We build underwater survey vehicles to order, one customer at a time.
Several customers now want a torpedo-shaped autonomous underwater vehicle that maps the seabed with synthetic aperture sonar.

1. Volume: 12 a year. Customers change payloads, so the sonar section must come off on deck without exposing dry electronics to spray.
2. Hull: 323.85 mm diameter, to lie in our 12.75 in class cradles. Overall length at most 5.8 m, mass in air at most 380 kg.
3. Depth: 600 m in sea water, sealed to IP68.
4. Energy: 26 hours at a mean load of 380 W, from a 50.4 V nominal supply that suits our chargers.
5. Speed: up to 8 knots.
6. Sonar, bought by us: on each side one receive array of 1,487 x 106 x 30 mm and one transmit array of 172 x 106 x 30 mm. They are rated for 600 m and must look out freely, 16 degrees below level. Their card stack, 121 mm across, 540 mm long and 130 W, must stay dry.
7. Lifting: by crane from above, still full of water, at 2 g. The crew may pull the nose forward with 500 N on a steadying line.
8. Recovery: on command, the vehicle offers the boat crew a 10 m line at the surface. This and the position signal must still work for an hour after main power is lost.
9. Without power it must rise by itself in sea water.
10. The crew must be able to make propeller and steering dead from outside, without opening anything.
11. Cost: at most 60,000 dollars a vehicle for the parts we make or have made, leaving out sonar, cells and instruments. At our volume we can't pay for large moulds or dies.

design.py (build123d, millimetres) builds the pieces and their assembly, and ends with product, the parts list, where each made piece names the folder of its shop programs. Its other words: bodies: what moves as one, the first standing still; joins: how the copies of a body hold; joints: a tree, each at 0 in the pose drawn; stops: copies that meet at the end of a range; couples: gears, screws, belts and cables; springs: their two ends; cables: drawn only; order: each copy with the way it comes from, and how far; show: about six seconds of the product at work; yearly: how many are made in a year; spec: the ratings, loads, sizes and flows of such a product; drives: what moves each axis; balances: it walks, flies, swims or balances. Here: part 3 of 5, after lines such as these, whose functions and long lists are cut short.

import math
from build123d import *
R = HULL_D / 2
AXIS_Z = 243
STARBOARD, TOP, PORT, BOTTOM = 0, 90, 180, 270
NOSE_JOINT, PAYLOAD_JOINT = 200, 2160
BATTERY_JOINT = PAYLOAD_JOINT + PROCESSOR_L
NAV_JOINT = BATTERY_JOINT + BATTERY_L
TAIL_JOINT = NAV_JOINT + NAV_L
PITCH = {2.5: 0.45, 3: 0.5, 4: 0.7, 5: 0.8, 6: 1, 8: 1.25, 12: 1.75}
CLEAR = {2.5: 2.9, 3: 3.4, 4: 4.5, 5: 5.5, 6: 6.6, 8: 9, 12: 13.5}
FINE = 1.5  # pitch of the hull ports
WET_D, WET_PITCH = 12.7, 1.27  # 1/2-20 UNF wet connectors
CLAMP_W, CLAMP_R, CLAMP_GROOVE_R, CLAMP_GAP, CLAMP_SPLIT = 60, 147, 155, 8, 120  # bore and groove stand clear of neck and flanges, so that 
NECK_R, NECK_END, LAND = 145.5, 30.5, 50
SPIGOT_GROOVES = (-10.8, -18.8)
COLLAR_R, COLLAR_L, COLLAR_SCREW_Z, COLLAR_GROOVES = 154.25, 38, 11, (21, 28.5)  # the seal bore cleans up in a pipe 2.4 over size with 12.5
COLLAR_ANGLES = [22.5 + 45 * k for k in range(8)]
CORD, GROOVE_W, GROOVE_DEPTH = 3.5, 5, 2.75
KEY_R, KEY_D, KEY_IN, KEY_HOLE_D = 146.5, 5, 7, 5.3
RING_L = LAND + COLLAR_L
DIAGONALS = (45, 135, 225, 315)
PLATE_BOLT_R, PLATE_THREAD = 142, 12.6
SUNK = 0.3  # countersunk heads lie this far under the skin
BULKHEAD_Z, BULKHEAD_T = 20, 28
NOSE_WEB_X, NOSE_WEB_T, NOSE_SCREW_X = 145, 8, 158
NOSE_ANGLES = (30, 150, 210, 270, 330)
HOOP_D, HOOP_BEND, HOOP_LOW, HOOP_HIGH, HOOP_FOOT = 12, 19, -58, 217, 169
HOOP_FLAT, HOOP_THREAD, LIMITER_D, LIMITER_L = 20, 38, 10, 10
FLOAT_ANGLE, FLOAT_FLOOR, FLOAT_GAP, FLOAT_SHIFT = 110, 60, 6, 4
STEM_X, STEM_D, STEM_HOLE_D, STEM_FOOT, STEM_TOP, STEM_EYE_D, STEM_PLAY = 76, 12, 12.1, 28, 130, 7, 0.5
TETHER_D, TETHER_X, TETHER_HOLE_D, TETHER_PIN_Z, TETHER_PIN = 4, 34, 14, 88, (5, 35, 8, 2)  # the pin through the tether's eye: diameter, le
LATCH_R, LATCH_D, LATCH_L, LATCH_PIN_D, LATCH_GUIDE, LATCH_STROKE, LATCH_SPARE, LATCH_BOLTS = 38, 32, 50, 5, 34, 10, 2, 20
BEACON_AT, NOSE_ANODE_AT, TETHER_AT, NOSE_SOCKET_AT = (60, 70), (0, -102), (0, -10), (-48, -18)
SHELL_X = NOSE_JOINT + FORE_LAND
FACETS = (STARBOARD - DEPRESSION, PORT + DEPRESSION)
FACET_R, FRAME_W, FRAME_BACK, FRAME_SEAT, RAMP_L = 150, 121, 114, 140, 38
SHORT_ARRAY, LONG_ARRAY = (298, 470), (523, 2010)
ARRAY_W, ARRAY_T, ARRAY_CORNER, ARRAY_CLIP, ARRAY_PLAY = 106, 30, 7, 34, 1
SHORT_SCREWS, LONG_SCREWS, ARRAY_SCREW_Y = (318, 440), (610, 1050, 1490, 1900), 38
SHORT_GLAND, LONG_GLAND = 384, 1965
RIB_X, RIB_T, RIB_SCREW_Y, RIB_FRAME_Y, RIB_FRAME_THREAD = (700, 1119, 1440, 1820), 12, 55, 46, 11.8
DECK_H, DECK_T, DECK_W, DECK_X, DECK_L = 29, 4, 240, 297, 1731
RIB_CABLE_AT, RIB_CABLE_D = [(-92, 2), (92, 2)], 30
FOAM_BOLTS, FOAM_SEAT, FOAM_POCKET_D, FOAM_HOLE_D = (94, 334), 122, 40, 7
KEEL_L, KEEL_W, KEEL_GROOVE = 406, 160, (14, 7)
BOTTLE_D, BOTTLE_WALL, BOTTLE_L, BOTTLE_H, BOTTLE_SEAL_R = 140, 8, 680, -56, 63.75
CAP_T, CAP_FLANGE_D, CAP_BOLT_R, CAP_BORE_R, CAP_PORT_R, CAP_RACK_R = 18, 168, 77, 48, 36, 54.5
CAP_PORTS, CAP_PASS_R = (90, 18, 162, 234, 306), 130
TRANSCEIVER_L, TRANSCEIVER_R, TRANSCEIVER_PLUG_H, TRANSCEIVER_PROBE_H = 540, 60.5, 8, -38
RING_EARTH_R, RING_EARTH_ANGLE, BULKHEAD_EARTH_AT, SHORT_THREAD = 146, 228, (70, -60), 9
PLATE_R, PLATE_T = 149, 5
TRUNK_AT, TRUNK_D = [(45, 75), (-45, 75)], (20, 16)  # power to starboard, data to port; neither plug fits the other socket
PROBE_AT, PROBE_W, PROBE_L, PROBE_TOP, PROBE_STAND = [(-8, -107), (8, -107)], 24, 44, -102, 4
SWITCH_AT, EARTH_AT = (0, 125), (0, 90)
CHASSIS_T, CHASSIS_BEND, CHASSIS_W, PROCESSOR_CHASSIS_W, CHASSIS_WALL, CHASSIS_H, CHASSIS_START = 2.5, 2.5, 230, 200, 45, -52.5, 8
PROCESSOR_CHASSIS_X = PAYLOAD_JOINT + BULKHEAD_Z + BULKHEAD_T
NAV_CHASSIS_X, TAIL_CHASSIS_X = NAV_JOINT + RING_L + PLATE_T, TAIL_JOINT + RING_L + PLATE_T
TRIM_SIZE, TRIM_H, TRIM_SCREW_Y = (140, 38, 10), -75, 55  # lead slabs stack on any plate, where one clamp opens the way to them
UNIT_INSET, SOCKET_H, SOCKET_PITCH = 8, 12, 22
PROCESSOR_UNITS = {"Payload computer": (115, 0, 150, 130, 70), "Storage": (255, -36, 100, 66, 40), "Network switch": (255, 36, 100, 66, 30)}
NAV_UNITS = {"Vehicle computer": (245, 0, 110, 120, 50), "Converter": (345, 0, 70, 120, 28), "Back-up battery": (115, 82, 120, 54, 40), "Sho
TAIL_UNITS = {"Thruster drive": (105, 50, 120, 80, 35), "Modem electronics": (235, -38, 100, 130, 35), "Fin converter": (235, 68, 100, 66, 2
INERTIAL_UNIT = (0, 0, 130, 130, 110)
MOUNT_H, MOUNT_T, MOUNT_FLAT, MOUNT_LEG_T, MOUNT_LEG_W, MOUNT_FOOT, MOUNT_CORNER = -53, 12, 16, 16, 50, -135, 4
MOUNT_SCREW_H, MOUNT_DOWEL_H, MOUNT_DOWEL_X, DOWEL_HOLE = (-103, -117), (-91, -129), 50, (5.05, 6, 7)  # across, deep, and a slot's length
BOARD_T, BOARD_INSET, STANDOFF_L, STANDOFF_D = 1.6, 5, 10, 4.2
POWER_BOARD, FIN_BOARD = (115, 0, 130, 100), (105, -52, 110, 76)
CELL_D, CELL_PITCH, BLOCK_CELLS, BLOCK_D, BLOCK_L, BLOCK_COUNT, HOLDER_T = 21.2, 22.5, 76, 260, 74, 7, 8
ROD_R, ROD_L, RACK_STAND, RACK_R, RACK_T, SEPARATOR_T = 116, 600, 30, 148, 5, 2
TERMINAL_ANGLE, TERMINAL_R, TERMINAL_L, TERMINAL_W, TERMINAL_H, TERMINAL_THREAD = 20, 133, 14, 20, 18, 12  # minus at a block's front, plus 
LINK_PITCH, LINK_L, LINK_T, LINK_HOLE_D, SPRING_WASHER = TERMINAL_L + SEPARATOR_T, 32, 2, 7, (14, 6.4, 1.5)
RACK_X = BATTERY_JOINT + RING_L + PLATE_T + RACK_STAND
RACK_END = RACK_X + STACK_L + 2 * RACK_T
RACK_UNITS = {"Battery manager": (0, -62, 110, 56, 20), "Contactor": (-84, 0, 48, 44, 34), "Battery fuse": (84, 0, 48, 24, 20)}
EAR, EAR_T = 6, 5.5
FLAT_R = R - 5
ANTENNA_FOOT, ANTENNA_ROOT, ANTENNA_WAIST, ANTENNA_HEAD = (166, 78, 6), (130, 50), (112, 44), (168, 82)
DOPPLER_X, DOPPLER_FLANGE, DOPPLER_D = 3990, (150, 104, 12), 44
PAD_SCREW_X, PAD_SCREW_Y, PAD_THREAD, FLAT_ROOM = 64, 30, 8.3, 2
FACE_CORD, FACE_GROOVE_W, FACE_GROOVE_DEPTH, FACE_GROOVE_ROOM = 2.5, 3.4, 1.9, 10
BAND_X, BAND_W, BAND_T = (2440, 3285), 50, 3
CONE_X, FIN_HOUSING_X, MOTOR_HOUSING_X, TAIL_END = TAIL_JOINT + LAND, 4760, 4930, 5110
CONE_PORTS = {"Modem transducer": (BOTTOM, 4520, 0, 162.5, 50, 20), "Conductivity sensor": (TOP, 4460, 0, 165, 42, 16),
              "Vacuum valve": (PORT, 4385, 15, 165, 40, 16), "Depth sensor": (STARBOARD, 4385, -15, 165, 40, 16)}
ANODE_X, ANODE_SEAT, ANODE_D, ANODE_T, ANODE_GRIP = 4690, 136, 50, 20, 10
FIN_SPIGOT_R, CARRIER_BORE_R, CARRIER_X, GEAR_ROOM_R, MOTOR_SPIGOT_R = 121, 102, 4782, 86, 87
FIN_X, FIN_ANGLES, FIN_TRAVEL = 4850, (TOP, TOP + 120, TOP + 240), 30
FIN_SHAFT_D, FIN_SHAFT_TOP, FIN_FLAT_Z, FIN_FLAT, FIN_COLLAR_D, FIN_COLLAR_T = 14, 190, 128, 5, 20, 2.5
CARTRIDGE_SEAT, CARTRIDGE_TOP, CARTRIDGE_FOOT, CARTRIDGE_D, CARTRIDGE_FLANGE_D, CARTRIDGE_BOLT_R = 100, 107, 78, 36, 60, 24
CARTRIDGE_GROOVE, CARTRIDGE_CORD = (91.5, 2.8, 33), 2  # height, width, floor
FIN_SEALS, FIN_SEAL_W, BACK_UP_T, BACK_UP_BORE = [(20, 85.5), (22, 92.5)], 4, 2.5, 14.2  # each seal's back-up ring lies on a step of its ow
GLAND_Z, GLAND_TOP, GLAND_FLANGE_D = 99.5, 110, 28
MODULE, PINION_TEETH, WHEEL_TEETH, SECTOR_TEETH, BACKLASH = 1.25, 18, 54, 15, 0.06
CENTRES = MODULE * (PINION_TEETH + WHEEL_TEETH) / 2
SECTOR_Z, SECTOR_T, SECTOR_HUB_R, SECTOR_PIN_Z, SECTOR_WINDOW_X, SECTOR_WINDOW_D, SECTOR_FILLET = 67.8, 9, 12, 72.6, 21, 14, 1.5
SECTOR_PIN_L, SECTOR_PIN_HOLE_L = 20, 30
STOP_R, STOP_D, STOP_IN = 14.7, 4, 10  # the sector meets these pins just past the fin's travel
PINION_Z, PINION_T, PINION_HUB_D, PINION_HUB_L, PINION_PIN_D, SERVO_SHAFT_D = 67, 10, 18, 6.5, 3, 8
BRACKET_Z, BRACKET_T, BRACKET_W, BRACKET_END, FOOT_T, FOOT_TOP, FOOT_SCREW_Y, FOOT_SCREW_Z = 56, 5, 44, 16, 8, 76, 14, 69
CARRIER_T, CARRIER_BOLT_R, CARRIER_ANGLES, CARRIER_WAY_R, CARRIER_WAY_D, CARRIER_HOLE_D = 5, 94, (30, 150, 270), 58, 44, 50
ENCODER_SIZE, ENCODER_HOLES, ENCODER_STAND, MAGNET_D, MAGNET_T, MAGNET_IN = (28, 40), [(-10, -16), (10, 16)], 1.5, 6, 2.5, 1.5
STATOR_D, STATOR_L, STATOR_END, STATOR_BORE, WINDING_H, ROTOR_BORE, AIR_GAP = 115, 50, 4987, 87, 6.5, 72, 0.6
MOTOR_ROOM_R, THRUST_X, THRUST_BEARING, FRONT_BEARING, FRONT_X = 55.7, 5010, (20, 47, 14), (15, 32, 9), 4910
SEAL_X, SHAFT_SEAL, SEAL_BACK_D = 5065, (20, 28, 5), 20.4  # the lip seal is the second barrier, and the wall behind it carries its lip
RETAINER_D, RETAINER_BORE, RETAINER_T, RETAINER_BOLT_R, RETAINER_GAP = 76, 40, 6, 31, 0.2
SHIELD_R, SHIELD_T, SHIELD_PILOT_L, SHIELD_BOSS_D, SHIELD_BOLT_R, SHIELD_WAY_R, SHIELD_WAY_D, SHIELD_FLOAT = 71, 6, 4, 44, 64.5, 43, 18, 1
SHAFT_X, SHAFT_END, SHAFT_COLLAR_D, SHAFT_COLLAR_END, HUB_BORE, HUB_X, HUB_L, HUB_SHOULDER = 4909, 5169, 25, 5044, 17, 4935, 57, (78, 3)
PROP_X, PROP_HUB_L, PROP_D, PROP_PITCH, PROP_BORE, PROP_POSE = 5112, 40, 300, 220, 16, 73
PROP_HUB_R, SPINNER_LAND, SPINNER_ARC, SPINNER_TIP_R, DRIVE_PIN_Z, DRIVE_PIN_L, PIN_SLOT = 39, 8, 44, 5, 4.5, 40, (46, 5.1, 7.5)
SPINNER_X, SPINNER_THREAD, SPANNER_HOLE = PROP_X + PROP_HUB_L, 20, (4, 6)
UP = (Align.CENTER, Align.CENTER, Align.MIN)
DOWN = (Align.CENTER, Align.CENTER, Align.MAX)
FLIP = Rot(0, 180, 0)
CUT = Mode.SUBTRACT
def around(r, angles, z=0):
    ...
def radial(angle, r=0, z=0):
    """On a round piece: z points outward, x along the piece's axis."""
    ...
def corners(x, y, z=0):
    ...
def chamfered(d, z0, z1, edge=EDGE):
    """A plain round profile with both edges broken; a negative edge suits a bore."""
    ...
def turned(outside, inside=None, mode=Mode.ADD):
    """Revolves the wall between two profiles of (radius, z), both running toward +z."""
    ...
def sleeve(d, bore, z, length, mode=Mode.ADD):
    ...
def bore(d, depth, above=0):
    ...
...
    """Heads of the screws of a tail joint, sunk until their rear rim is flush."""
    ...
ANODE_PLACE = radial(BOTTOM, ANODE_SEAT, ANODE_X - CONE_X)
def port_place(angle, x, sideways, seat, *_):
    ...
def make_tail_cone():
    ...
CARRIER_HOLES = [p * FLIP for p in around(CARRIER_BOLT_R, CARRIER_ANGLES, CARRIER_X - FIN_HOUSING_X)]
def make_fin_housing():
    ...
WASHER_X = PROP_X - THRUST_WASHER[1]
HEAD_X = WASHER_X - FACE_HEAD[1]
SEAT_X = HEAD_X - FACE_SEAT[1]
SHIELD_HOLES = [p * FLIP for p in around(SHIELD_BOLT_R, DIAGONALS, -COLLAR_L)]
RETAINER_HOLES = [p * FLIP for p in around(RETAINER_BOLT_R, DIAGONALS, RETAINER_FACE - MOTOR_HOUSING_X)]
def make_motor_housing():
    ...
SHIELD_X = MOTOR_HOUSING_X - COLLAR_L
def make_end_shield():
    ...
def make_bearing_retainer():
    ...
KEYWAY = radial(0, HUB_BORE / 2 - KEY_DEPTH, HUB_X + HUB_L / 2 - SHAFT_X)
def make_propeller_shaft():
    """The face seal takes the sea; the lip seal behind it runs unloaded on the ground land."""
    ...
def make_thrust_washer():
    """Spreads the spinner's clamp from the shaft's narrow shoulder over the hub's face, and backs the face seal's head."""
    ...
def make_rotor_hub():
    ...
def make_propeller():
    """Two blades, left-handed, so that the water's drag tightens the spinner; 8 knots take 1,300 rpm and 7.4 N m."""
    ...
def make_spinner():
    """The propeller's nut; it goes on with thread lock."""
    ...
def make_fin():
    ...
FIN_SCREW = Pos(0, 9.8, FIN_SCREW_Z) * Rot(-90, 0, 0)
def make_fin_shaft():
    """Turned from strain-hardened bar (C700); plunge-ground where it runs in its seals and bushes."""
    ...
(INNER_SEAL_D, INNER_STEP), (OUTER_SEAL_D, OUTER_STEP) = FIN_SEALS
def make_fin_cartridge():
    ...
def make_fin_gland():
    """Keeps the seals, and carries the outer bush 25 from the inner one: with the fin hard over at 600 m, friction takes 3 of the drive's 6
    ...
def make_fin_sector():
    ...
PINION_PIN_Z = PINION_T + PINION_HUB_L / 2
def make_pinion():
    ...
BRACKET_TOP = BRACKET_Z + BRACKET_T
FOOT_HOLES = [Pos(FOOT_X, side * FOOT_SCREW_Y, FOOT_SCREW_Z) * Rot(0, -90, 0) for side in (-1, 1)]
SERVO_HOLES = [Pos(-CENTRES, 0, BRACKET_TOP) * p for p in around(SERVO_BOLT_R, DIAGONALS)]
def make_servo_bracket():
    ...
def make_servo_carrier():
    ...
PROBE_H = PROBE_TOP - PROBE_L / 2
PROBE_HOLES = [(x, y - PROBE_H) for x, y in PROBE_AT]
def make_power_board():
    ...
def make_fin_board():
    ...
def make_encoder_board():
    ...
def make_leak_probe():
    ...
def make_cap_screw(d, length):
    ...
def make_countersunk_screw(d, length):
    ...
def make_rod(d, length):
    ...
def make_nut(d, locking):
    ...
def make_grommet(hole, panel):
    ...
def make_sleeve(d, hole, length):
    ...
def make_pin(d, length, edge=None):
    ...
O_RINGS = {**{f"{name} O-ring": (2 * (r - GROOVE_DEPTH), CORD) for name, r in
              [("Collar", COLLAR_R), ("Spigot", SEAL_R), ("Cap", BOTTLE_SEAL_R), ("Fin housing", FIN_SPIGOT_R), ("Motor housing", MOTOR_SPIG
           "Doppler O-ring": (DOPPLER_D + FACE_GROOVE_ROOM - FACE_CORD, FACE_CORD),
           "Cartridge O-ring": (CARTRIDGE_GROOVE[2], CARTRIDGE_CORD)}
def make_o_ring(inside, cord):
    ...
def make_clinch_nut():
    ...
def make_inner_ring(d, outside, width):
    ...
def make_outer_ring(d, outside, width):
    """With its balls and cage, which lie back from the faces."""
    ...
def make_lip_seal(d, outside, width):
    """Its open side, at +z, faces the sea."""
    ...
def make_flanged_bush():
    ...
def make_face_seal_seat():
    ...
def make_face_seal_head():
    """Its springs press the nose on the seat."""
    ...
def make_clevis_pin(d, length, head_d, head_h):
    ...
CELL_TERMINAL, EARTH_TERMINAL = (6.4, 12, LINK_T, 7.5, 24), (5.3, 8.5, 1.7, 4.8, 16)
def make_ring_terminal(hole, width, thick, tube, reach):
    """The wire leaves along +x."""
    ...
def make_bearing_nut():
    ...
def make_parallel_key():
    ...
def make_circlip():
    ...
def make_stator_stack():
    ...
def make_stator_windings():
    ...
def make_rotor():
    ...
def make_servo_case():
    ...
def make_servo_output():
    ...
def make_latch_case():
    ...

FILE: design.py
def make_latch_pin():
    with BuildPart() as pin:
        turned(chamfered(LATCH_PIN_D, LATCH_L - LATCH_GUIDE, NOSE_WEB_X - STEM_X - STEM_D / 2 + LATCH_STROKE - LATCH_SPARE))
    return pin.part


def make_puck(d, thick, screw, grip):
    """An anode, with a sunk seat for its screw."""
    with BuildPart() as puck:
        turned([(d / 2, 0), (d / 2, thick - 6), (d / 2 - 6, thick, 6)], [(CLEAR[screw] / 2, 0), (CLEAR[screw] / 2, grip), (screw + 1, grip), (screw + 1, thick)])
    return puck.part


def make_beacon():
    with BuildPart() as beacon:
        turned([(4, -NOSE_WEB_T), (4, 0), (16.5, 0), (16.5, 94), (14, 98)])
    return beacon.part


def array(span, up, screws, gland):
    with BuildPart() as body:
        extrude(Pos(0, 0, FACET_R) * array_outline(span, up), -ARRAY_T)
        with Locations((0, 0, FACET_R - ARRAY_T)):
            with Locations(*[p * FLIP for p in array_screws(screws)]):
                bore(5, 12)
            with Locations((gland - SHELL_X, 0)):
                Cylinder(8, 14, align=DOWN)
    return body.part


def make_long_array():
    return array(LONG_ARRAY, 0, LONG_SCREWS, LONG_GLAND)


def make_port_short_array():
    return array(SHORT_ARRAY, 1, SHORT_SCREWS, SHORT_GLAND)


def make_starboard_short_array():
    return array(SHORT_ARRAY, -1, SHORT_SCREWS, SHORT_GLAND)


TRANSCEIVER_PROBE = Pos(0, TRANSCEIVER_PROBE_H, TRANSCEIVER_L)


def make_sonar_transceiver():
    """A stack of cards between two discs; the cards end in two cold plates, which wedge locks press on the housing's bore."""
    bore_r = BOTTLE_D / 2 - BOTTLE_WALL
    with BuildPart() as stack:
        sleeve(2 * bore_r, 2 * bore_r - 8, 5, TRANSCEIVER_L - 10)
        Box(BOTTLE_D, 62, TRANSCEIVER_L, align=UP, mode=Mode.INTERSECT)
        with Locations((0, 0, 0), (0, 0, TRANSCEIVER_L - 5)):
            Cylinder(TRANSCEIVER_R, 5, align=UP)
        for y, width in ((-27, 106), (-9, 116), (9, 116), (27, 106)):
            with Locations((0, y)):
                Box(width, 1.6, TRANSCEIVER_L, align=UP)
                with Locations(*[(0, 0, 70 + 100 * k) for k in range(5)]):
                    Box(width - 44, 9, 60)
        with Locations(*around(CAP_PORT_R, CAP_PORTS, TRANSCEIVER_L)):  # keyed plugs of the five wet sockets' leads
            Cylinder(6, TRANSCEIVER_PLUG_H, align=UP)
        with Locations(*[TRANSCEIVER_PROBE * Pos(*at) for at in PROBE_HOLES]):
            bore(3, 5)
        with Locations(*around(CAP_RACK_R, DIAGONALS, TRANSCEIVER_L)):
            bore(CLEAR[4], TRANSCEIVER_L)
            bore(9, 5)
    return stack.part


TERMINALS = [radial(TERMINAL_ANGLE, TERMINAL_R, z) for z in (TERMINAL_L / 2, BLOCK_L - TERMINAL_L / 2)]


def make_cell_block():
    """76 welded cells between two flame-retardant holders; each pole is a copper block at the rim, tapped M6."""
    sites = sorted(((CELL_PITCH * (i + j / 2 + 0.5), CELL_PITCH * j * math.sqrt(0.75)) for i in range(-8, 8) for j in range(-6, 7)), key=lambda p: round(math.hypot(*p), 3))
    with BuildPart() as block:
        with Locations((0, 0, 0), (0, 0, BLOCK_L - HOLDER_T)):
            Cylinder(BLOCK_D / 2, HOLDER_T, align=UP)
        with Locations(*sites[:BLOCK_CELLS]):
            Cylinder(CELL_D / 2, BLOCK_L, align=UP)
        with Locations(*TERMINALS):
            Box(TERMINAL_L, TERMINAL_W, TERMINAL_H, align=DOWN)
            bore(6, TERMINAL_THREAD)
        with Locations(*around(ROD_R, DIAGONALS, BLOCK_L)):
            bore(8.4, BLOCK_L)
    return block.part


def sockets(length, width):
    """Where the plugs stand on a unit's lid."""
    count = 2 if width < 70 else 4
    return [(length / 2 - 14, (k - (count - 1) / 2) * SOCKET_PITCH * min(width / 110 * 4 / count, 1)) for k in range(count)]


def make_unit(x, y, length, width, height):
    """A cased electronic unit: tapped base, ribbed lid and a row of keyed plugs."""
    with BuildPart() as unit:
        slab(length, width, 4, 0, height)
        with Locations((-14, 0, height)), GridLocations(1, 10, 1, int(width // 10) - 1):
            Box(length - 40, 5, 8)
        with Locations(*[(*at, height) for at in sockets(length, width)]):
            Cylinder(6.5, SOCKET_H, align=UP)
        with Locations(*[p * FLIP for p in unit_screws(0, 0, length, width)]):
            bore(4, 10)
    return unit.part


def dowel_seats(hole, slot):
    """A round hole for one dowel, and for the other a slot that points at it."""
    across, deep, length = DOWEL_HOLE
    with Locations(hole):
        bore(across, deep)
    with BuildSketch(Plane(slot.position, x_dir=hole.position - slot.position, z_dir=slot.z_axis.direction)) as seat:
        SlotOverall(length, across)
    extrude(seat.sketch, -deep, mode=CUT)


def make_inertial_unit():
    with BuildPart() as unit:
        add(make_unit(*INERTIAL_UNIT))
        dowel_seats(*[Pos(side * MOUNT_DOWEL_X, 0) * FLIP for side in (-1, 1)])
    return unit.part


def make_eared_unit(x, y, length, width, height):
    with BuildPart() as unit:
        slab(length + 4 * EAR, min(width, 20), 4, 0, EAR_T)
        slab(length, width, 3, 0, height)
        with Locations(*[(side * (length / 2 + EAR), 0, EAR_T) for side in (-1, 1)]):
            bore(CLEAR[4], EAR_T)
    return unit.part


def make_trim_weight():
    with BuildPart() as weight:
        slab(*TRIM_SIZE[:2], 4, 0, TRIM_SIZE[2])
        with Locations(*[(x, 0, TRIM_SIZE[2]) for x, _ in TRIM_AT]):
            bore(CLEAR[5], TRIM_SIZE[2])
    return weight.part


TRUNK_OUTLET, TRUNK_ELBOW = 36, 32


def make_trunk_socket(d):
    with BuildPart() as socket:
        turned([(d / 2 - 3, -12), (d / 2 - 3, -PLATE_T - 2), (d / 2, -PLATE_T - 2), (d / 2, 0), (d / 2 + 1, 0), (d / 2 + 1, 18)])
        hexagon(d + 7, 0, 4)
    return socket.part


def make_trunk_plug(d):
    r = d / 2
    with BuildPart() as plug:
        turned([(r + 4, 7), (r + 4, 24), (r + 2, 24), (r + 2, 46), (r, 48)], [(r + 1, 7), (r + 1, 18), (0, 18), (0, 48)])
        with Locations(Pos(0, 0, TRUNK_OUTLET) * Rot(90, 0, 0)):
            Cylinder(r - 1.5, TRUNK_ELBOW, align=UP)
    return plug.part


WET_TIP = 62


def make_wet_socket():
    with BuildPart() as socket:
        turned([(WET_D / 2, -13), (WET_D / 2, 0), (8, 0), (8, 22)])
        hexagon(19, 0, 8)
    return socket.part


def make_wet_plug():
    with BuildPart() as plug:
        turned([(10.5, 11), (10.5, 38), (7.5, 40), (7.5, 50), (5, WET_TIP)], [(8, 11), (8, 22), (0, 22), (0, WET_TIP)])
    return plug.part


def make_magnet_switch():
    with BuildPart() as switch:
        turned([(4, -PLATE_T - 3), (4, 0), (5, 0), (5, 18)])
        hexagon(12, 0, 4)
    return switch.part


def make_port_plug(thread, head_d, head_h, stem=12):
    """A hull fitting with an O-ring under its head."""
    with BuildPart() as plug:
        turned([(thread / 2, -stem), (thread / 2, 0), (head_d / 2, 0), (head_d / 2, head_h - 1), (head_d / 2 - 1, head_h)])
        hexagon(8, head_h - 4, 4, CUT)
    return plug.part


def make_modem_transducer():
    with BuildPart() as transducer:
        turned([(10, -14), (10, 0), (17, 0), (17, 10.5), (52, 10.5), (52, 70.5), (42, 80.5, 10)])
    return transducer.part


def make_conductivity_sensor():
    with BuildPart() as sensor:
        turned([(8, -14), (8, 0), (15, 0), (15, 28), (12, 31)])
        with Locations(Pos(20, 0, 19) * Rot(0, -90, 0)):  # the cell reaches forward into clean water
            Cylinder(10, 80, align=UP)
            Cylinder(6, 250, align=UP)
    return sensor.part


def make_antenna():
    with BuildPart() as antenna:
        turned([(8, -14), (8, 0), (15, 0), (15, 20), (11, 26), (11, 190), (17, 198), (17, 226), (9, 234, 8)])
    return antenna.part


DOPPLER_L, DOPPLER_THREAD = 72, 12


def stem_flat(h):
    """On the flat of the Doppler log's stem, at that height in the hull."""
    return Pos(MOUNT_FLAT, 0, -h - FLAT_R) * Rot(0, 90, 0)


def make_doppler_log():
    length, width, thick = DOPPLER_FLANGE
    with BuildPart() as log:
        slab(length, width, 12, 0, thick)
        turned([(DOPPLER_D / 2 - 2, -DOPPLER_L), (DOPPLER_D / 2 - 0.2, 2 - DOPPLER_L), (DOPPLER_D / 2 - 0.2, 0), (49, 0), (49, thick + 2), (47, thick + 4)])
        with Locations(*corners(PAD_SCREW_X, PAD_SCREW_Y, 5)):
            bore(CLEAR[5], 5)
            Cylinder(5, thick, align=UP, mode=CUT)
        with Locations(stem_flat(MOUNT_FOOT - 2)):
            Box(DOPPLER_L, DOPPLER_D, DOPPLER_D, align=(Align.MIN, Align.CENTER, Align.MIN), mode=CUT)
        with Locations(*[stem_flat(h) for h in MOUNT_SCREW_H]):
            bore(6, DOPPLER_THREAD)
        dowel_seats(*[stem_flat(h) for h in MOUNT_DOWEL_H])
    return log.part


# ---------------------------------------------------------------- places
# The vehicle lies along y with its nose toward -y; in its own frame x points aft from the nose tip and y to starboard.
VEHICLE = Pos(0, 0, AXIS_Z) * Rot(0, 0, 90)
HULL = VEHICLE * Plane.YZ.location


def aft(x):
    """On the hull's axis at that station, z pointing aft."""
    return HULL * Pos(0, 0, x)


def fore(x):
    return aft(x) * FLIP


def level(x, h=0):
    return VEHICLE * Pos(x, 0, h)


def up(z):
    return Pos(0, 0, z)


def on(places, *features):
    """Each feature on each of the places."""
    return [place * feature for place in places for feature in features]


def on_plates(at):
    """On the face that each module plate turns to its joint; at is (sideways, height)."""
    return [*[aft(x + RING_L) * Pos(*at) * FLIP for x in DRY_JOINTS], *[aft(x - RING_L) * Pos(*at) for x in DRY_JOINTS]]


DRY_JOINTS = (BATTERY_JOINT, NAV_JOINT, TAIL_JOINT)
BULKHEAD, PAYLOAD_RING, NOSE_FRAME, WEB = aft(PAYLOAD_JOINT), aft(NOSE_JOINT), fore(NOSE_JOINT), fore(NOSE_WEB_X)
SPIGOT_RINGS, SOCKET_RINGS = [aft(x) for x in DRY_JOINTS], [fore(x) for x in DRY_JOINTS]
SEALED_RINGS = [BULKHEAD, *SPIGOT_RINGS, *SOCKET_RINGS]
PLATES = [*[aft(x + RING_L) for x in DRY_JOINTS], *[aft(x - RING_L - PLATE_T) for x in DRY_JOINTS]]
PLATE_BACKS = on(SPIGOT_RINGS + SOCKET_RINGS, up(RING_L + PLATE_T))
CLAMP_HALVES = [Rot(0, 0, CLAMP_SPLIT), Rot(0, 0, CLAMP_SPLIT + 180)]
DARK_CLAMPS, GREY_CLAMPS = on([PAYLOAD_RING, BULKHEAD], *CLAMP_HALVES), on(SPIGOT_RINGS, *CLAMP_HALVES)
COLLAR_SCREWS = [radial(a, R - SUNK, LAND + COLLAR_SCREW_Z) for a in COLLAR_ANGLES]

POWER_SOCKETS, DATA_SOCKETS = [on_plates(at) for at in TRUNK_AT]
EARTHS = [*on(on_plates(EARTH_AT), Rot(0, 0, BOTTOM)), fore(PAYLOAD_JOINT) * RING_EARTH * Rot(0, 0, RING_EARTH_ANGLE + 180), BULKHEAD * BULKHEAD_EARTH * Rot(0, 0, TOP)]

FLOAT, LATCH = aft(0) * FLOAT_PLACE, WEB * Pos(-LATCH_AT[0], LATCH_AT[1])
ANODES = [WEB * Pos(*NOSE_ANODE_AT), BULKHEAD * Pos(*BULKHEAD_ANODE_AT, BULKHEAD_Z) * FLIP, aft(CONE_X) * ANODE_PLACE]

SHELLS, DECK = aft(SHELL_X), level(DECK_X, DECK_H)
STARBOARD_FRAME, PORT_FRAME = FRAMES = on([SHELLS], *[radial(a) for a in FACETS])
FOAM_BLOCKS = [level(x) for x in FOAM_X]
FOAM_WASHERS = on(FOAM_BLOCKS, *[Pos(x, 0, FOAM_SEAT) for x in FOAM_BOLTS])
BOTTLE_END = RIB_X[-1] + RIB_T
FORE_CAP, AFT_CAP = aft(BOTTLE_END - BOTTLE_L) * Pos(0, BOTTLE_H), fore(BOTTLE_END) * Pos(0, BOTTLE_H)
TRANSCEIVER = FORE_CAP * up(COLLAR_L)
PROBES = on([*on(PLATE_BACKS[:4], Pos(0, PROBE_H)), TRANSCEIVER * TRANSCEIVER_PROBE], up(PROBE_STAND))  # one in each module, and one in the sonar housing
WET_SOCKETS = [*on([AFT_CAP], *[p * FLIP for p in around(CAP_PORT_R, CAP_PORTS, -CAP_T)]), *on([BULKHEAD], *[Pos(*at, BULKHEAD_Z) * FLIP for at in TRUNK_AT]),
               aft(NOSE_WEB_X + NOSE_WEB_T) * Pos(*NOSE_SOCKET_AT)]

PROCESSOR_CHASSIS, NAV_CHASSIS, TAIL_CHASSIS = CHASSIS = [level(x, CHASSIS_H) for x in (PROCESSOR_CHASSIS_X, NAV_CHASSIS_X, TAIL_CHASSIS_X)]
TRAYS = list(zip(CHASSIS, (PROCESSOR_CHASSIS_W, CHASSIS_W, CHASSIS_W), (PROCESSOR_UNITS, NAV_UNITS, TAIL_UNITS)))
MOUNT = level(DOPPLER_X)
UNITS = {**{name: (tray * Pos(*sizes[:2], CHASSIS_T), sizes) for tray, _, units in TRAYS for name, sizes in units.items()}, "Inertial unit": (MOUNT * up(MOUNT_H), INERTIAL_UNIT)}
STANDOFFS = [*on([NAV_CHASSIS], *board_screws(*POWER_BOARD)), *on([TAIL_CHASSIS], *board_screws(*FIN_BOARD))]
TRIM_PLATES, TRIM_STACK = (0, 1, 2, 4, 5), 2  # the plates that carry slabs and how many each, for a level vehicle that floats by 3 kg in the sea
TRIM_SEATS = [on_plates((0, TRIM_H))[k] for k in TRIM_PLATES]
TRIM_SCREW_L = TRIM_STACK * TRIM_SIZE[2] + PLATE_T

BLOCK_X = [RACK_X + RACK_T + SEPARATOR_T + k * (BLOCK_L + SEPARATOR_T) for k in range(BLOCK_COUNT)]
RODS = around(ROD_R, DIAGONALS)
POLES = on([aft(x) for x in BLOCK_X], *TERMINALS)
MINUS, PLUS = POLES[0] * Rot(0, 0, -90), POLES[-1]
ROD_NUT_X = RACK_X - RACK_STAND - PLATE_T

DOPPLER, MAST = [aft(0) * radial(angle, FLAT_R, x) for angle, x, *_ in NAV_FLATS]
COVERS = on([aft(NAV_X)], *COVER_PLACES)
BANDS = [aft(x) for x in BAND_X]
WASHER_T = 1.5
LUGS = on(BANDS, Pos(), FLIP)

CONE, FIN_HOUSING, MOTOR_HOUSING = aft(CONE_X), aft(FIN_HOUSING_X), aft(MOTOR_HOUSING_X)
FINS = on([aft(FIN_X)], *[radial(a) for a in FIN_ANGLES])
SERVOS = on(FINS, Pos(-CENTRES, 0, BRACKET_Z))
MESH = Rot(0, 0, 180 / PINION_TEETH)
PINIONS = on(FINS, Pos(-CENTRES, 0, PINION_Z) * MESH)
SPIN = Rot(0, 0, PROP_POSE)
SHAFT = aft(SHAFT_X) * SPIN
THRUST_BEARINGS = [aft(THRUST_X + k * THRUST_BEARING[2]) for k in range(2)]
STOP_L, KEY_PIN_L = 14, 12

PLACES = {
    # nose
    "Nose shell": [aft(0)],
    "Nose frame": [NOSE_FRAME],
    "Hoop": [level(0)],
    "Hoop nut": [WEB * Pos(0, HOOP_LOW)],
    "Hoop lock nut": [aft(NOSE_WEB_X + NOSE_WEB_T) * Pos(0, HOOP_LOW)],
    "Hoop sleeve": [aft(0) * radial(TOP, HOOP_PAD - LIMITER_L, NOSE_SCREW_X)],
    "Hoop screw, thread lock": [aft(0) * radial(TOP, HOOP_FOOT + 0.2 * HOOP_D, NOSE_SCREW_X)],
    "Float": [FLOAT],
    "Float stem": [FLOAT * Pos(STEM_X, 0)],
    "Float spring": [FLOAT * Pos(STEM_X, 0, FLOAT_FLOOR)],
    "Tether pin": [FLOAT * TETHER_PIN_PLACE],
    "Latch solenoid": [LATCH],
    "Latch pin": [LATCH],
    "Latch screw": on([aft(NOSE_WEB_X + NOSE_WEB_T)], *[Pos(*at) for at in LATCH_HOLES]),
    "Locator beacon": [WEB * Pos(-BEACON_AT[0], BEACON_AT[1])],
    "Anode": ANODES,
    "Anode screw": on(ANODES, up(ANODE_GRIP)),
    # sonar module
    "Payload fore ring": [PAYLOAD_RING],
    "Payload aft ring": [fore(PAYLOAD_JOINT)],
    "Upper shell": [SHELLS],
    "Lower shell": [SHELLS],
    "Shell screw, thread lock": [*[aft(0) * radial(a, R - SUNK, NOSE_SCREW_X) for a in NOSE_ANGLES], *[SHELLS * radial(a, R - SUNK, z) for a, z in LOWER_SCREWS + UPPER_SCREWS]],
    "Port array frame": [PORT_FRAME],
    "Starboard array frame": [STARBOARD_FRAME],
    "Frame screw": on(FRAMES, *FRAME_SCREWS),
    "Rib screw": on(FRAMES, *FRAME_RIB_SCREWS),
    "Long sonar array": FRAMES,
    "Port short sonar array": [PORT_FRAME],
    "Starboard short sonar array": [STARBOARD_FRAME],
    "Array screw": on(FRAMES, *[up(FRAME_BACK) * p * FLIP for p in array_screws(SHORT_SCREWS + LONG_SCREWS)]),
    "Rib": [aft(x) for x in RIB_X],
    "Rib grommet": on([aft(x) for x in RIB_X], *[Pos(*at) for at in RIB_CABLE_AT]),
    "Payload deck": [DECK],
    "Deck screw": on([DECK], *[Pos(*at, DECK_T) for at in DECK_SCREWS]),
    "Deck nut": on([DECK], *[Pos(*at) * FLIP for at in DECK_NUTS]),
    "Buoyancy block": FOAM_BLOCKS,
    "Keel block": [level(x - KEEL_L - 0.5) for x in RIB_X[:2]],
    "Foam washer": FOAM_WASHERS,
    "Foam bolt": on(FOAM_WASHERS, up(WASHER_T)),
    "Sonar housing": [FORE_CAP],
    "Sonar fore cap": [FORE_CAP],
    "Sonar aft cap": [AFT_CAP],
    "Cap O-ring": on([FORE_CAP, AFT_CAP], *[up(z + GROOVE_W / 2) for z in COLLAR_GROOVES]),
    "Cap screw": on([FORE_CAP], *tube_screws(BOTTLE_L, BOTTLE_D / 2, DIAGONALS)),
    "Flange screw": on([AFT_CAP], *[p * FLIP for p in around(CAP_BOLT_R, DIAGONALS, -CAP_T)]),
    "Sonar transceiver": [TRANSCEIVER],
    "Transceiver screw": on([FORE_CAP * up(5)], *CAP_RACK_HOLES),
    "Wet socket": WET_SOCKETS,
    "Wet plug": WET_SOCKETS,
    "Vacuum valve": [FORE_CAP * up(-CAP_T) * FLIP, CONE * port_place(*CONE_PORTS["Vacuum valve"])],
    # module joints
    "Pressure bulkhead": [BULKHEAD],
    "Spigot ring": SPIGOT_RINGS,
    "Socket ring": SOCKET_RINGS,
    "Joint key": on([PAYLOAD_RING, BULKHEAD, *SPIGOT_RINGS], Pos(0, KEY_R, KEY_IN - KEY_PIN_L)),
    "Spigot O-ring": on([BULKHEAD, *SPIGOT_RINGS], *[up(z + GROOVE_W / 2) for z in SPIGOT_GROOVES]),
    "Collar O-ring": on(SEALED_RINGS, *[up(LAND + z + GROOVE_W / 2) for z in COLLAR_GROOVES]),
    "Collar screw": [*on(SEALED_RINGS, *COLLAR_SCREWS), *on([aft(0)], *taper_screws(FIN_HOUSING_X, 0), *taper_screws(MOTOR_HOUSING_X, 0))],
    "Payload clamp half": DARK_CLAMPS,
    "Hull clamp half": GREY_CLAMPS,
    "Clamp bolt": on(DARK_CLAMPS + GREY_CLAMPS, *CLAMP_BOLTS),
    "Module plate": PLATES,
    "Plate screw, thread lock": on(PLATE_BACKS, *around(PLATE_BOLT_R, DIAGONALS)),
    "Power socket": POWER_SOCKETS,
    "Power plug": POWER_SOCKETS,
    "Data socket": DATA_SOCKETS,
    "Data plug": DATA_SOCKETS,
    "Earth terminal": EARTHS,
    "Earth screw, thread lock": on(EARTHS, up(EARTH_TERMINAL[2])),
    "Trim weight": on(TRIM_SEATS, *[up(k * TRIM_SIZE[2]) for k in range(TRIM_STACK)]),
    "Trim screw": on(TRIM_SEATS, *[Pos(x, 0, TRIM_STACK * TRIM_SIZE[2]) for x, _ in TRIM_AT]),
    "Leak probe": PROBES,
    "Probe spacer": on(PROBES, *[Pos(*at, -PROBE_STAND) for at in PROBE_HOLES]),
    "Probe screw": on(PROBES, *[Pos(*at, BOARD_T) for at in PROBE_HOLES]),
    # dry modules
    "Processor hull": [aft(PAYLOAD_JOINT + LAND)],
    "Battery hull": [aft(BATTERY_JOINT + LAND)],
    "Navigation hull": [aft(NAV_X)],
    "Processor chassis": [PROCESSOR_CHASSIS],
    "Navigation chassis": [NAV_CHASSIS],
    "Tail chassis": [TAIL_CHASSIS],
    "Chassis screw, thread lock": [tray * screw for tray, width, _ in TRAYS for screw in chassis_screws(width)],
    **{name: [place] for name, (place, _) in UNITS.items()},
    "Unit screw, thread lock": [tray * p * FLIP for tray, _, units in TRAYS for sizes in units.values() for p in unit_screws(*sizes)],
    "Inertial mount": [MOUNT],
    "Mount dowel": on([MOUNT], *on(MOUNT_DOWELS, up(-KEY_IN))),
    "Mount screw, thread lock": on([MOUNT], *MOUNT_SCREWS),
    "Inertial screw, thread lock": on([MOUNT * up(MOUNT_H - MOUNT_T)], *on(unit_screws(*INERTIAL_UNIT), FLIP)),
    "Power board": [NAV_CHASSIS * Pos(*POWER_BOARD[:2], STANDOFF_L)],
    "Fin board": [TAIL_CHASSIS * Pos(*FIN_BOARD[:2], STANDOFF_L)],
    "Standoff": STANDOFFS,
    "Board screw": on(STANDOFFS, up(STANDOFF_L + BOARD_T)),
    "Magnetic stop switch": [PLATES[1] * Pos(*SWITCH_AT, PLATE_T)],
    "Rack plate": [aft(RACK_X), aft(RACK_END - RACK_T)],
    "Cell block": [aft(x) for x in BLOCK_X],
    "Cell separator": [aft(RACK_X + RACK_T), *[aft(x + BLOCK_L) for x in BLOCK_X]],
    "Cell link": [pole * Pos(LINK_PITCH / 2, 0) for pole in POLES[1:-1:2]],
    "Cell terminal": [MINUS, PLUS],
    "Pole washer": on(POLES, up(LINK_T)),
    "Pole screw": on(POLES, up(LINK_T + SPRING_WASHER[2])),
    "Tie rod": on([aft((ROD_NUT_X + RACK_END + ROD_L) / 2)], *RODS),
    "Rack spacer": on([aft(RACK_X - RACK_STAND)], *RODS),
    "Lock nut": on([fore(ROD_NUT_X), aft(RACK_END)], *RODS),
    **{name: [aft(RACK_END) * Pos(*sizes[:2])] for name, sizes in RACK_UNITS.items()},
    "Rack screw, nylon patch": [aft(RACK_END + EAR_T) * Pos(x, y) for x, y, _ in RACK_TAPPED],  # liquid thread lock would crack the units' plastic ears
    # fittings
    "Port cover": COVERS,
    "Port plug": on([aft(NAV_X)], *SIDE_PORTS),
    "Cover screw, thread lock": on(COVERS, *COVER_SCREWS),
    "Mast screw, thread lock": on([MAST], *corners(PAD_SCREW_X, PAD_SCREW_Y, ANTENNA_FOOT[2])),
    "Doppler log": [DOPPLER],
    "Doppler O-ring": [DOPPLER * up(FACE_CORD / 2 - FACE_GROOVE_DEPTH)],
    "Doppler screw": on([DOPPLER], *corners(PAD_SCREW_X, PAD_SCREW_Y, 5)),
    "Antenna": [MAST],
    "Antenna fairing": [MAST],
    "Shore connector": [aft(NAV_X) * SHORE_PORTS[0]],
    "Main key": [aft(NAV_X) * SHORE_PORTS[1]],
    "Lifting band": BANDS,
    "Band liner": BANDS,
    "Band lug": LUGS,
    "Band bolt, thread lock": on(LUGS, LUG_BOLT),
    **{name: [CONE * port_place(*CONE_PORTS[name])] for name in ("Modem transducer", "Conductivity sensor", "Depth sensor")},
    # tail and fins
    "Tail cone": [CONE],
    "Fin housing": [FIN_HOUSING],
    "Fin housing O-ring": on([FIN_HOUSING], *[up(-z - GROOVE_W / 2) for z in COLLAR_GROOVES]),
    "Fin": FINS,
    "Fin screw, thread lock": on(FINS, FIN_SCREW),
    "Fin shaft": FINS,
    "Fin cartridge": FINS,
    "Cartridge O-ring": on(FINS, up(CARTRIDGE_GROOVE[0] + CARTRIDGE_GROOVE[1] / 2)),
    "Cartridge screw, thread lock": on(FINS, *around(CARTRIDGE_BOLT_R, DIAGONALS, CARTRIDGE_TOP)),
    "Fin gland": FINS,
    "Outer bush": on(FINS, up(GLAND_TOP)),
    "Inner bush": on(FINS, up(CARTRIDGE_FOOT) * FLIP),
    "Inner back-up ring": on(FINS, up(INNER_STEP)),
    "Inner fin seal": on(FINS, up(INNER_STEP + BACK_UP_T)),
    "Outer back-up ring": on(FINS, up(OUTER_STEP)),
    "Outer fin seal": on(FINS, up(OUTER_STEP + BACK_UP_T)),
    "Stop pin": on(FINS, *around(STOP_R, (90, 270), CARTRIDGE_FOOT + STOP_IN - STOP_L)),
    "Fin sector": on(FINS, up(SECTOR_Z) * Rot(0, 0, 180)),
    "Sector pin": on(FINS, radial(0, -SECTOR_PIN_L / 2, SECTOR_PIN_Z)),
    "Encoder magnet": on(FINS, up(SECTOR_Z + MAGNET_IN) * FLIP),
    "Encoder board": on(FINS, up(BRACKET_TOP + ENCODER_STAND)),
    "Encoder spacer": on(FINS, *[Pos(*at, BRACKET_TOP) for at in ENCODER_HOLES]),
    "Encoder screw, thread lock": on(FINS, *[Pos(*at, BRACKET_TOP + ENCODER_STAND + BOARD_T) for at in ENCODER_HOLES]),
    "Fin servo": SERVOS,
    "Fin servo output": on(SERVOS, MESH),
    "Servo screw, thread lock": on(FINS, *SERVO_HOLES),
    "Pinion": PINIONS,
    "Pinion pin": on(PINIONS, radial(90, -PINION_HUB_D / 2, PINION_PIN_Z)),
    "Servo bracket": FINS,
    "Bracket screw, thread lock": on(FINS, *on(FOOT_HOLES, up(CARRIER_T))),
    "Servo carrier": [fore(CARRIER_X)],
    "Carrier screw, thread lock": on([FIN_HOUSING], *on(CARRIER_HOLES, up(CARRIER_T))),
    # thruster
    "Motor housing": [MOTOR_HOUSING],
    "Motor housing O-ring": on([MOTOR_HOUSING], *[up(-z - GROOVE_W / 2) for z in COLLAR_GROOVES]),
    "Thruster stator": [fore(STATOR_END)],
    "Thruster windings": [fore(STATOR_END)],
    "Thruster rotor": [fore(STATOR_END)],
    "Rotor hub": [aft(HUB_X) * SPIN],
    "Rotor key": [SHAFT * KEYWAY],
    "Rotor circlip": [fore(HUB_X)],
    "Propeller shaft": [SHAFT],
    "Thrust bearing inner ring": THRUST_BEARINGS,
    "Thrust bearing outer ring": THRUST_BEARINGS,
    "Bearing nut": [fore(THRUST_X)],
    "Bearing retainer": [fore(THRUST_X)],
    "Retainer screw, thread lock": on([MOTOR_HOUSING], *on(RETAINER_HOLES, up(RETAINER_T + RETAINER_GAP))),
    "Front bearing inner ring": [aft(FRONT_X)],
    "Front bearing outer ring": [aft(FRONT_X)],
    "End shield": [aft(SHIELD_X)],
    "Shield screw, thread lock": on([MOTOR_HOUSING], *on(SHIELD_HOLES, up(SHIELD_T))),
    "Shaft seal": [aft(SEAL_X)],
    "Face seal seat": [aft(SEAT_X)],
    "Face seal head": [aft(HEAD_X)],
    "Thrust washer": [aft(WASHER_X)],
    "Drive pin": [aft(PROP_X + DRIVE_PIN_Z) * SPIN * radial(90, -DRIVE_PIN_L / 2)],
    "Propeller": [aft(PROP_X) * SPIN],
    "Spinner": [aft(SPINNER_X) * SPIN],
}


def placed(name, piece):
    return [place * piece for place in PLACES[name]]


if __name__ == "__main__":
    clamp_half = make_clamp_half()
    assembly = Compound(children=[
        *placed("Nose shell", make_nose_shell()),  # Nose shell
        *placed("Nose frame", make_nose_frame()),  # Nose frame
        *placed("Hoop", make_hoop()),  # Hoop
        *placed("Hoop nut", make_nut(HOOP_D, False)),  # Hoop nut
        *placed("Hoop lock nut", make_nut(HOOP_D, True)),  # Hoop lock nut
        *placed("Hoop sleeve", make_sleeve(LIMITER_D, 5.3, LIMITER_L)),  # Hoop sleeve
        *placed("Hoop screw, thread lock", make_cap_screw(5, 25)),  # Hoop screw, thread lock
        *placed("Float", make_float()),  # Float
        *placed("Float stem", make_float_stem()),  # Float stem
        *placed("Float spring", make_float_spring()),  # Float spring
        *placed("Tether pin", make_clevis_pin(*TETHER_PIN)),  # Tether pin
        *placed("Latch solenoid", make_latch_case()),  # Latch solenoid
        *placed("Latch pin", make_latch_pin()),  # Latch pin
        *placed("Latch screw", make_cap_screw(4, 16)),  # Latch screw
        *placed("Locator beacon", make_beacon()),  # Locator beacon
        *placed("Anode", make_puck(ANODE_D, ANODE_T, 6, ANODE_GRIP)),  # Anode
        *placed("Anode screw", make_cap_screw(6, 20)),  # Anode screw
        *placed("Payload fore ring", make_payload_fore_ring()),  # Payload fore ring
        *placed("Payload aft ring", make_payload_aft_ring()),  # Payload aft ring
        *placed("Upper shell", make_upper_shell()),  # Upper shell
        *placed("Lower shell", make_lower_shell()),  # Lower shell
        *placed("Shell screw, thread lock", make_countersunk_screw(5, 16)),  # Shell screw, thread lock
        *placed("Port array frame", make_port_array_frame()),  # Port array frame
        *placed("Starboard array frame", make_starboard_array_frame()),  # Starboard array frame
        *placed("Frame screw", make_cap_screw(6, 20)),  # Frame screw
        *placed("Rib screw", make_countersunk_screw(5, 16)),  # Rib screw
        *placed("Long sonar array", make_long_array()),  # Long sonar array
        *placed("Port short sonar array", make_port_short_array()),  # Port short sonar array
        *placed("Starboard short sonar array", make_starboard_short_array()),  # Starboard short sonar array
        *placed("Array screw", make_cap_screw(5, 16)),  # Array screw
        *placed("Rib", make_rib()),  # Rib
        *placed("Rib grommet", make_grommet(RIB_CABLE_D, RIB_T)),  # Rib grommet
        *placed("Payload deck", make_payload_deck()),  # Payload deck
        *placed("Deck screw", make_countersunk_screw(4, 12)),  # Deck screw
        *placed("Deck nut", make_clinch_nut()),  # Deck nut
        *placed("Buoyancy block", make_buoyancy_block()),  # Buoyancy block
        *placed("Keel block", make_keel_block()),  # Keel block
        *placed("Foam washer", make_sleeve(25, 6.4, WASHER_T)),  # Foam washer
        *placed("Foam bolt", make_cap_screw(6, 100)),  # Foam bolt
        *placed("Sonar housing", make_sonar_housing()),  # Sonar housing
        *placed("Sonar fore cap", make_sonar_fore_cap()),  # Sonar fore cap
        *placed("Sonar aft cap", make_sonar_aft_cap()),  # Sonar aft cap
        *placed("Cap O-ring", make_o_ring(*O_RINGS["Cap O-ring"])),  # Cap O-ring
        *placed("Cap screw", make_countersunk_screw(5, 16)),  # Cap screw
        *placed("Flange screw", make_cap_screw(5, 30)),  # Flange screw
        *placed("Sonar transceiver", make_sonar_transceiver()),  # Sonar transceiver
        *placed("Transceiver screw", make_cap_screw(4, 12)),  # Transceiver screw
        *placed("Wet socket", make_wet_socket()),  # Wet socket
        *placed("Wet plug", make_wet_plug()),  # Wet plug
        *placed("Vacuum valve", make_port_plug(16, 24, 7)),  # Vacuum valve
        *placed("Pressure bulkhead", make_pressure_bulkhead()),  # Pressure bulkhead
        *placed("Spigot ring", make_spigot_ring()),  # Spigot ring
        *placed("Socket ring", make_socket_ring()),  # Socket ring
        *placed("Joint key", make_pin(KEY_D, KEY_PIN_L)),  # Joint key
        *placed("Spigot O-ring", make_o_ring(*O_RINGS["Spigot O-ring"])),  # Spigot O-ring
        *placed("Collar O-ring", make_o_ring(*O_RINGS["Collar O-ring"])),  # Collar O-ring
        *placed("Collar screw", make_countersunk_screw(6, 20)),  # Collar screw
        *placed("Payload clamp half", clamp_half),  # Payload clamp half
        *placed("Hull clamp half", clamp_half),  # Hull clamp half
        *placed("Clamp bolt", make_cap_screw(6, 30)),  # Clamp bolt
        *placed("Module plate", make_module_plate()),  # Module plate
        *placed("Plate screw, thread lock", make_cap_screw(6, 16)),  # Plate screw, thread lock
        *placed("Power socket", make_trunk_socket(TRUNK_D[0])),  # Power socket
        *placed("Power plug", make_trunk_plug(TRUNK_D[0])),  # Power plug
        *placed("Data socket", make_trunk_socket(TRUNK_D[1])),  # Data socket
        *placed("Data plug", make_trunk_plug(TRUNK_D[1])),  # Data plug
        *placed("Earth terminal", make_ring_terminal(*EARTH_TERMINAL)),  # Earth terminal
        *placed("Earth screw, thread lock", make_cap_screw(5, 8)),  # Earth screw, thread lock
        *placed("Trim weight", make_trim_weight()),  # Trim weight
        *placed("Trim screw", make_cap_screw(5, TRIM_SCREW_L)),  # Trim screw
        *placed("Leak probe", make_leak_probe()),  # Leak probe
        *placed("Probe spacer", make_sleeve(6, 3.2, PROBE_STAND)),  # Probe spacer
        *placed("Probe screw", make_cap_screw(3, 10)),  # Probe screw
        *placed("Processor hull", make_processor_hull()),  # Processor hull
        *placed("Battery hull", make_battery_hull()),  # Battery hull
        *placed("Navigation hull", make_navigation_hull()),  # Navigation hull
        *placed("Processor chassis", make_processor_chassis()),  # Processor chassis
        *placed("Navigation chassis", make_navigation_chassis()),  # Navigation chassis
        *placed("Tail chassis", make_tail_chassis()),  # Tail chassis
        *placed("Chassis screw, thread lock", make_cap_screw(5, 8)),  # Chassis screw, thread lock
        *placed("Payload computer", make_unit(*UNITS["Payload computer"][1])),  # Payload computer
        *placed("Storage", make_unit(*UNITS["Storage"][1])),  # Storage
        *placed("Network switch", make_unit(*UNITS["Network switch"][1])),  # Network switch
        *placed("Vehicle computer", make_unit(*UNITS["Vehicle computer"][1])),  # Vehicle computer
        *placed("Converter", make_unit(*UNITS["Converter"][1])),  # Converter
        *placed("Back-up battery", make_unit(*UNITS["Back-up battery"][1])),  # Back-up battery
        *placed("Shore relay", make_unit(*UNITS["Shore relay"][1])),  # Shore relay
        *placed("Thruster drive", make_unit(*UNITS["Thruster drive"][1])),  # Thruster drive
        *placed("Modem electronics", make_unit(*UNITS["Modem electronics"][1])),  # Modem electronics
        *placed("Fin converter", make_unit(*UNITS["Fin converter"][1])),  # Fin converter
        *placed("Unit screw, thread lock", make_cap_screw(4, 10)),  # Unit screw, thread lock
        *placed("Inertial unit", make_inertial_unit()),  # Inertial unit
        *placed("Inertial mount", make_inertial_mount()),  # Inertial mount
        *placed("Mount dowel", make_pin(KEY_D, KEY_PIN_L)),  # Mount dowel
        *placed("Mount screw, thread lock", make_cap_screw(6, 25)),  # Mount screw, thread lock
        *placed("Inertial screw, thread lock", make_cap_screw(4, 20)),  # Inertial screw, thread lock
        *placed("Power board", make_power_board()),  # Power board
        *placed("Fin board", make_fin_board()),  # Fin board
        *placed("Standoff", make_sleeve(STANDOFF_D, 3, STANDOFF_L)),  # Standoff
        *placed("Board screw", make_cap_screw(3, 6)),  # Board screw
        *placed("Magnetic stop switch", make_magnet_switch()),  # Magnetic stop switch
        *placed("Rack plate", make_rack_plate()),  # Rack plate
        *placed("Cell block", make_cell_block()),  # Cell block
        *placed("Cell separator", make_cell_separator()),  # Cell separator
        *placed("Cell link", make_cell_link()),  # Cell link

        *placed("Cell terminal", make_ring_terminal(*CELL_TERMINAL)),  # Cell terminal
        *placed("Pole washer", make_sleeve(*SPRING_WASHER)),  # Pole washer
        *placed("Pole screw", make_cap_screw(6, 12)),  # Pole screw
        *placed("Tie rod", make_rod(8, ROD_L)),  # Tie rod
        *placed("Rack spacer", make_sleeve(16, 8.4, RACK_STAND)),  # Rack spacer
        *placed("Lock nut", make_nut(8, True)),  # Lock nut
        *placed("Battery manager", make_eared_unit(*RACK_UNITS["Battery manager"])),  # Battery manager
        *placed("Contactor", make_eared_unit(*RACK_UNITS["Contactor"])),  # Contactor
        *placed("Battery fuse", make_eared_unit(*RACK_UNITS["Battery fuse"])),  # Battery fuse
        *placed("Rack screw, nylon patch", make_cap_screw(4, 10)),  # Rack screw, nylon patch
        *placed("Port cover", make_port_cover()),  # Port cover
        *placed("Port plug", make_port_plug(16, 24, 5)),  # Port plug
        *placed("Cover screw, thread lock", make_countersunk_screw(4, 12)),  # Cover screw, thread lock
        *placed("Mast screw, thread lock", make_countersunk_screw(5, 12)),  # Mast screw, thread lock
        *placed("Doppler log", make_doppler_log()),  # Doppler log
        *placed("Doppler O-ring", make_o_ring(*O_RINGS["Doppler O-ring"])),  # Doppler O-ring
        *placed("Doppler screw", make_cap_screw(5, 12)),  # Doppler screw
        *placed("Antenna", make_antenna()),  # Antenna
        *placed("Antenna fairing", make_antenna_fairing()),  # Antenna fairing
        *placed("Shore connector", make_port_plug(20, 30, 14)),  # Shore connector
        *placed("Main key", make_port_plug(20, 30, 14)),  # Main key
        *placed("Lifting band", make_lifting_band()),  # Lifting band
        *placed("Band liner", make_band_liner()),  # Band liner
        *placed("Band lug", make_band_lug()),  # Band lug
        *placed("Band bolt, thread lock", make_cap_screw(8, 30)),  # Band bolt, thread lock
        *placed("Modem transducer", make_modem_transducer()),  # Modem transducer
        *placed("Conductivity sensor", make_conductivity_sensor()),  # Conductivity sensor
        *placed("Depth sensor", make_port_plug(16, 24, 5)),  # Depth sensor
        *placed("Tail cone", make_tail_cone()),  # Tail cone
        *placed("Fin housing", make_fin_housing()),  # Fin housing
        *placed("Fin housing O-ring", make_o_ring(*O_RINGS["Fin housing O-ring"])),  # Fin housing O-ring
        *placed("Fin", make_fin()),  # Fin
        *placed("Fin screw, thread lock", make_countersunk_screw(5, 16)),  # Fin screw, thread lock
        *placed("Fin shaft", make_fin_shaft()),  # Fin shaft
        *placed("Fin cartridge", make_fin_cartridge()),  # Fin cartridge
        *placed("Cartridge O-ring", make_o_ring(*O_RINGS["Cartridge O-ring"])),  # Cartridge O-ring
        *placed("Cartridge screw, thread lock", make_countersunk_screw(4, 16)),  # Cartridge screw, thread lock
        *placed("Fin gland", make_fin_gland()),  # Fin gland
        *placed("Outer bush", make_flanged_bush()),  # Outer bush
        *placed("Inner bush", make_flanged_bush()),  # Inner bush
        *placed("Inner back-up ring", make_sleeve(INNER_SEAL_D, BACK_UP_BORE, BACK_UP_T)),  # Inner back-up ring
        *placed("Inner fin seal", make_lip_seal(FIN_SHAFT_D, INNER_SEAL_D, FIN_SEAL_W)),  # Inner fin seal
        *placed("Outer back-up ring", make_sleeve(OUTER_SEAL_D, BACK_UP_BORE, BACK_UP_T)),  # Outer back-up ring
        *placed("Outer fin seal", make_lip_seal(FIN_SHAFT_D, OUTER_SEAL_D, FIN_SEAL_W)),  # Outer fin seal
        *placed("Stop pin", make_pin(STOP_D, STOP_L)),  # Stop pin
        *placed("Fin sector", make_fin_sector()),  # Fin sector
        *placed("Sector pin", make_sleeve(4, 2.4, SECTOR_PIN_L)),  # Sector pin
        *placed("Encoder magnet", make_pin(MAGNET_D, MAGNET_T, 0.15)),  # Encoder magnet
        *placed("Encoder board", make_encoder_board()),  # Encoder board
        *placed("Encoder spacer", make_sleeve(5, 2.7, ENCODER_STAND)),  # Encoder spacer
        *placed("Encoder screw, thread lock", make_cap_screw(2.5, 8)),  # Encoder screw, thread lock
        *placed("Fin servo", make_servo_case()),  # Fin servo
        *placed("Fin servo output", make_servo_output()),  # Fin servo output
        *placed("Servo screw, thread lock", make_cap_screw(3, 10)),  # Servo screw, thread lock
        *placed("Pinion", make_pinion()),  # Pinion
        *placed("Pinion pin", make_sleeve(PINION_PIN_D, 1.8, PINION_HUB_D)),  # Pinion pin
        *placed("Servo bracket", make_servo_bracket()),  # Servo bracket
        *placed("Bracket screw, thread lock", make_cap_screw(5, 12)),  # Bracket screw, thread lock
        *placed("Servo carrier", make_servo_carrier()),  # Servo carrier
        *placed("Carrier screw, thread lock", make_cap_screw(5, 12)),  # Carrier screw, thread lock
        *placed("Motor housing", make_motor_housing()),  # Motor housing
        *placed("Motor housing O-ring", make_o_ring(*O_RINGS["Motor housing O-ring"])),  # Motor housing O-ring
        *placed("Thruster stator", make_stator_stack()),  # Thruster stator
        *placed("Thruster windings", make_stator_windings()),  # Thruster windings
        *placed("Thruster rotor", make_rotor()),  # Thruster rotor
        *placed("Rotor hub", make_rotor_hub()),  # Rotor hub
        *placed("Rotor key", make_parallel_key()),  # Rotor key
        *placed("Rotor circlip", make_circlip()),  # Rotor circlip
        *placed("Propeller shaft", make_propeller_shaft()),  # Propeller shaft
        *placed("Thrust bearing inner ring", make_inner_ring(*THRUST_BEARING)),  # Thrust bearing inner ring
        *placed("Thrust bearing outer ring", make_outer_ring(*THRUST_BEARING)),  # Thrust bearing outer ring
        *placed("Bearing nut", make_bearing_nut()),  # Bearing nut
        *placed("Bearing retainer", make_bearing_retainer()),  # Bearing retainer
        *placed("Retainer screw, thread lock", make_cap_screw(5, 16)),  # Retainer screw, thread lock
        *placed("Front bearing inner ring", make_inner_ring(*FRONT_BEARING)),  # Front bearing inner ring
        *placed("Front bearing outer ring", make_outer_ring(*FRONT_BEARING)),  # Front bearing outer ring
        *placed("End shield", make_end_shield()),  # End shield
        *placed("Shield screw, thread lock", make_cap_screw(5, 16)),  # Shield screw, thread lock
        *placed("Shaft seal", make_lip_seal(*SHAFT_SEAL)),  # Shaft seal
        *placed("Face seal seat", make_face_seal_seat()),  # Face seal seat
        *placed("Face seal head", make_face_seal_head()),  # Face seal head
        *placed("Thrust washer", make_thrust_washer()),  # Thrust washer
        *placed("Drive pin", make_pin(5, DRIVE_PIN_L)),  # Drive pin
        *placed("Propeller", make_propeller()),  # Propeller
        *placed("Spinner", make_spinner()),  # Spinner
    ])

# ---------------------------------------------------------------- pieces
AL, SHEET, CAST, A4, NYLON = "aluminium 6061-T6", "aluminium 5052-H32", "aluminium A356", "stainless steel 316", "PA12"
GREY, NOSE_GREY, YELLOW, ORANGE, DARK = "#8d9ba3 paint", "#7d8f99 paint", "#f2c80f paint", "#d9532c paint", "#1f252b paint"
ANODISED, STAINLESS = "clear anodised aluminium", "stainless steel"


def thread(d, start, end, pitch=None, male=False, at=(0, 0)):
    return {"male": male, "d": d, "pitch": pitch or PITCH[d], "from": [*at, start], "to": [*at, end]}


def stud(d, length, pitch=FINE):
    return [thread(d, 0, -length, pitch, True)]


def holes(d, places, start, end):
    return [thread(d, start, end, at=(p.position.X, p.position.Y)) for p in places]


def side_holes(d, places, depth):
    return [{"male": False, "d": d, "pitch": PITCH[d], "from": list(p.position), "to": list((p * up(-depth)).position)} for p in places]


def bought(name, material, finish, grams, threads=None):
    return {"bought": name, "material": material, "finish": finish, "grams": grams, **({"threads": threads} if threads else {})}


def a4(name):
    return {"bought": name, "material": A4, "finish": STAINLESS}


def nitrile(inside, cord):
    return {"bought": f"ORING {inside:g}x{cord:g}", "material": "rubber NBR", "finish": "black rubber"}


def unit(name, sold_as, grams, finish="#30353a paint"):
    return bought(sold_as, "aluminium", finish, grams, holes(4, unit_screws(0, 0, *UNITS[name][1][2:]), 0, 10))


def sonar_array(sold_as, grams, screws):
    return bought(sold_as, "piezoceramic in polyurethane", "black rubber", grams, holes(5, array_screws(screws), FACET_R - ARRAY_T, FACET_R - ARRAY_T + 12))
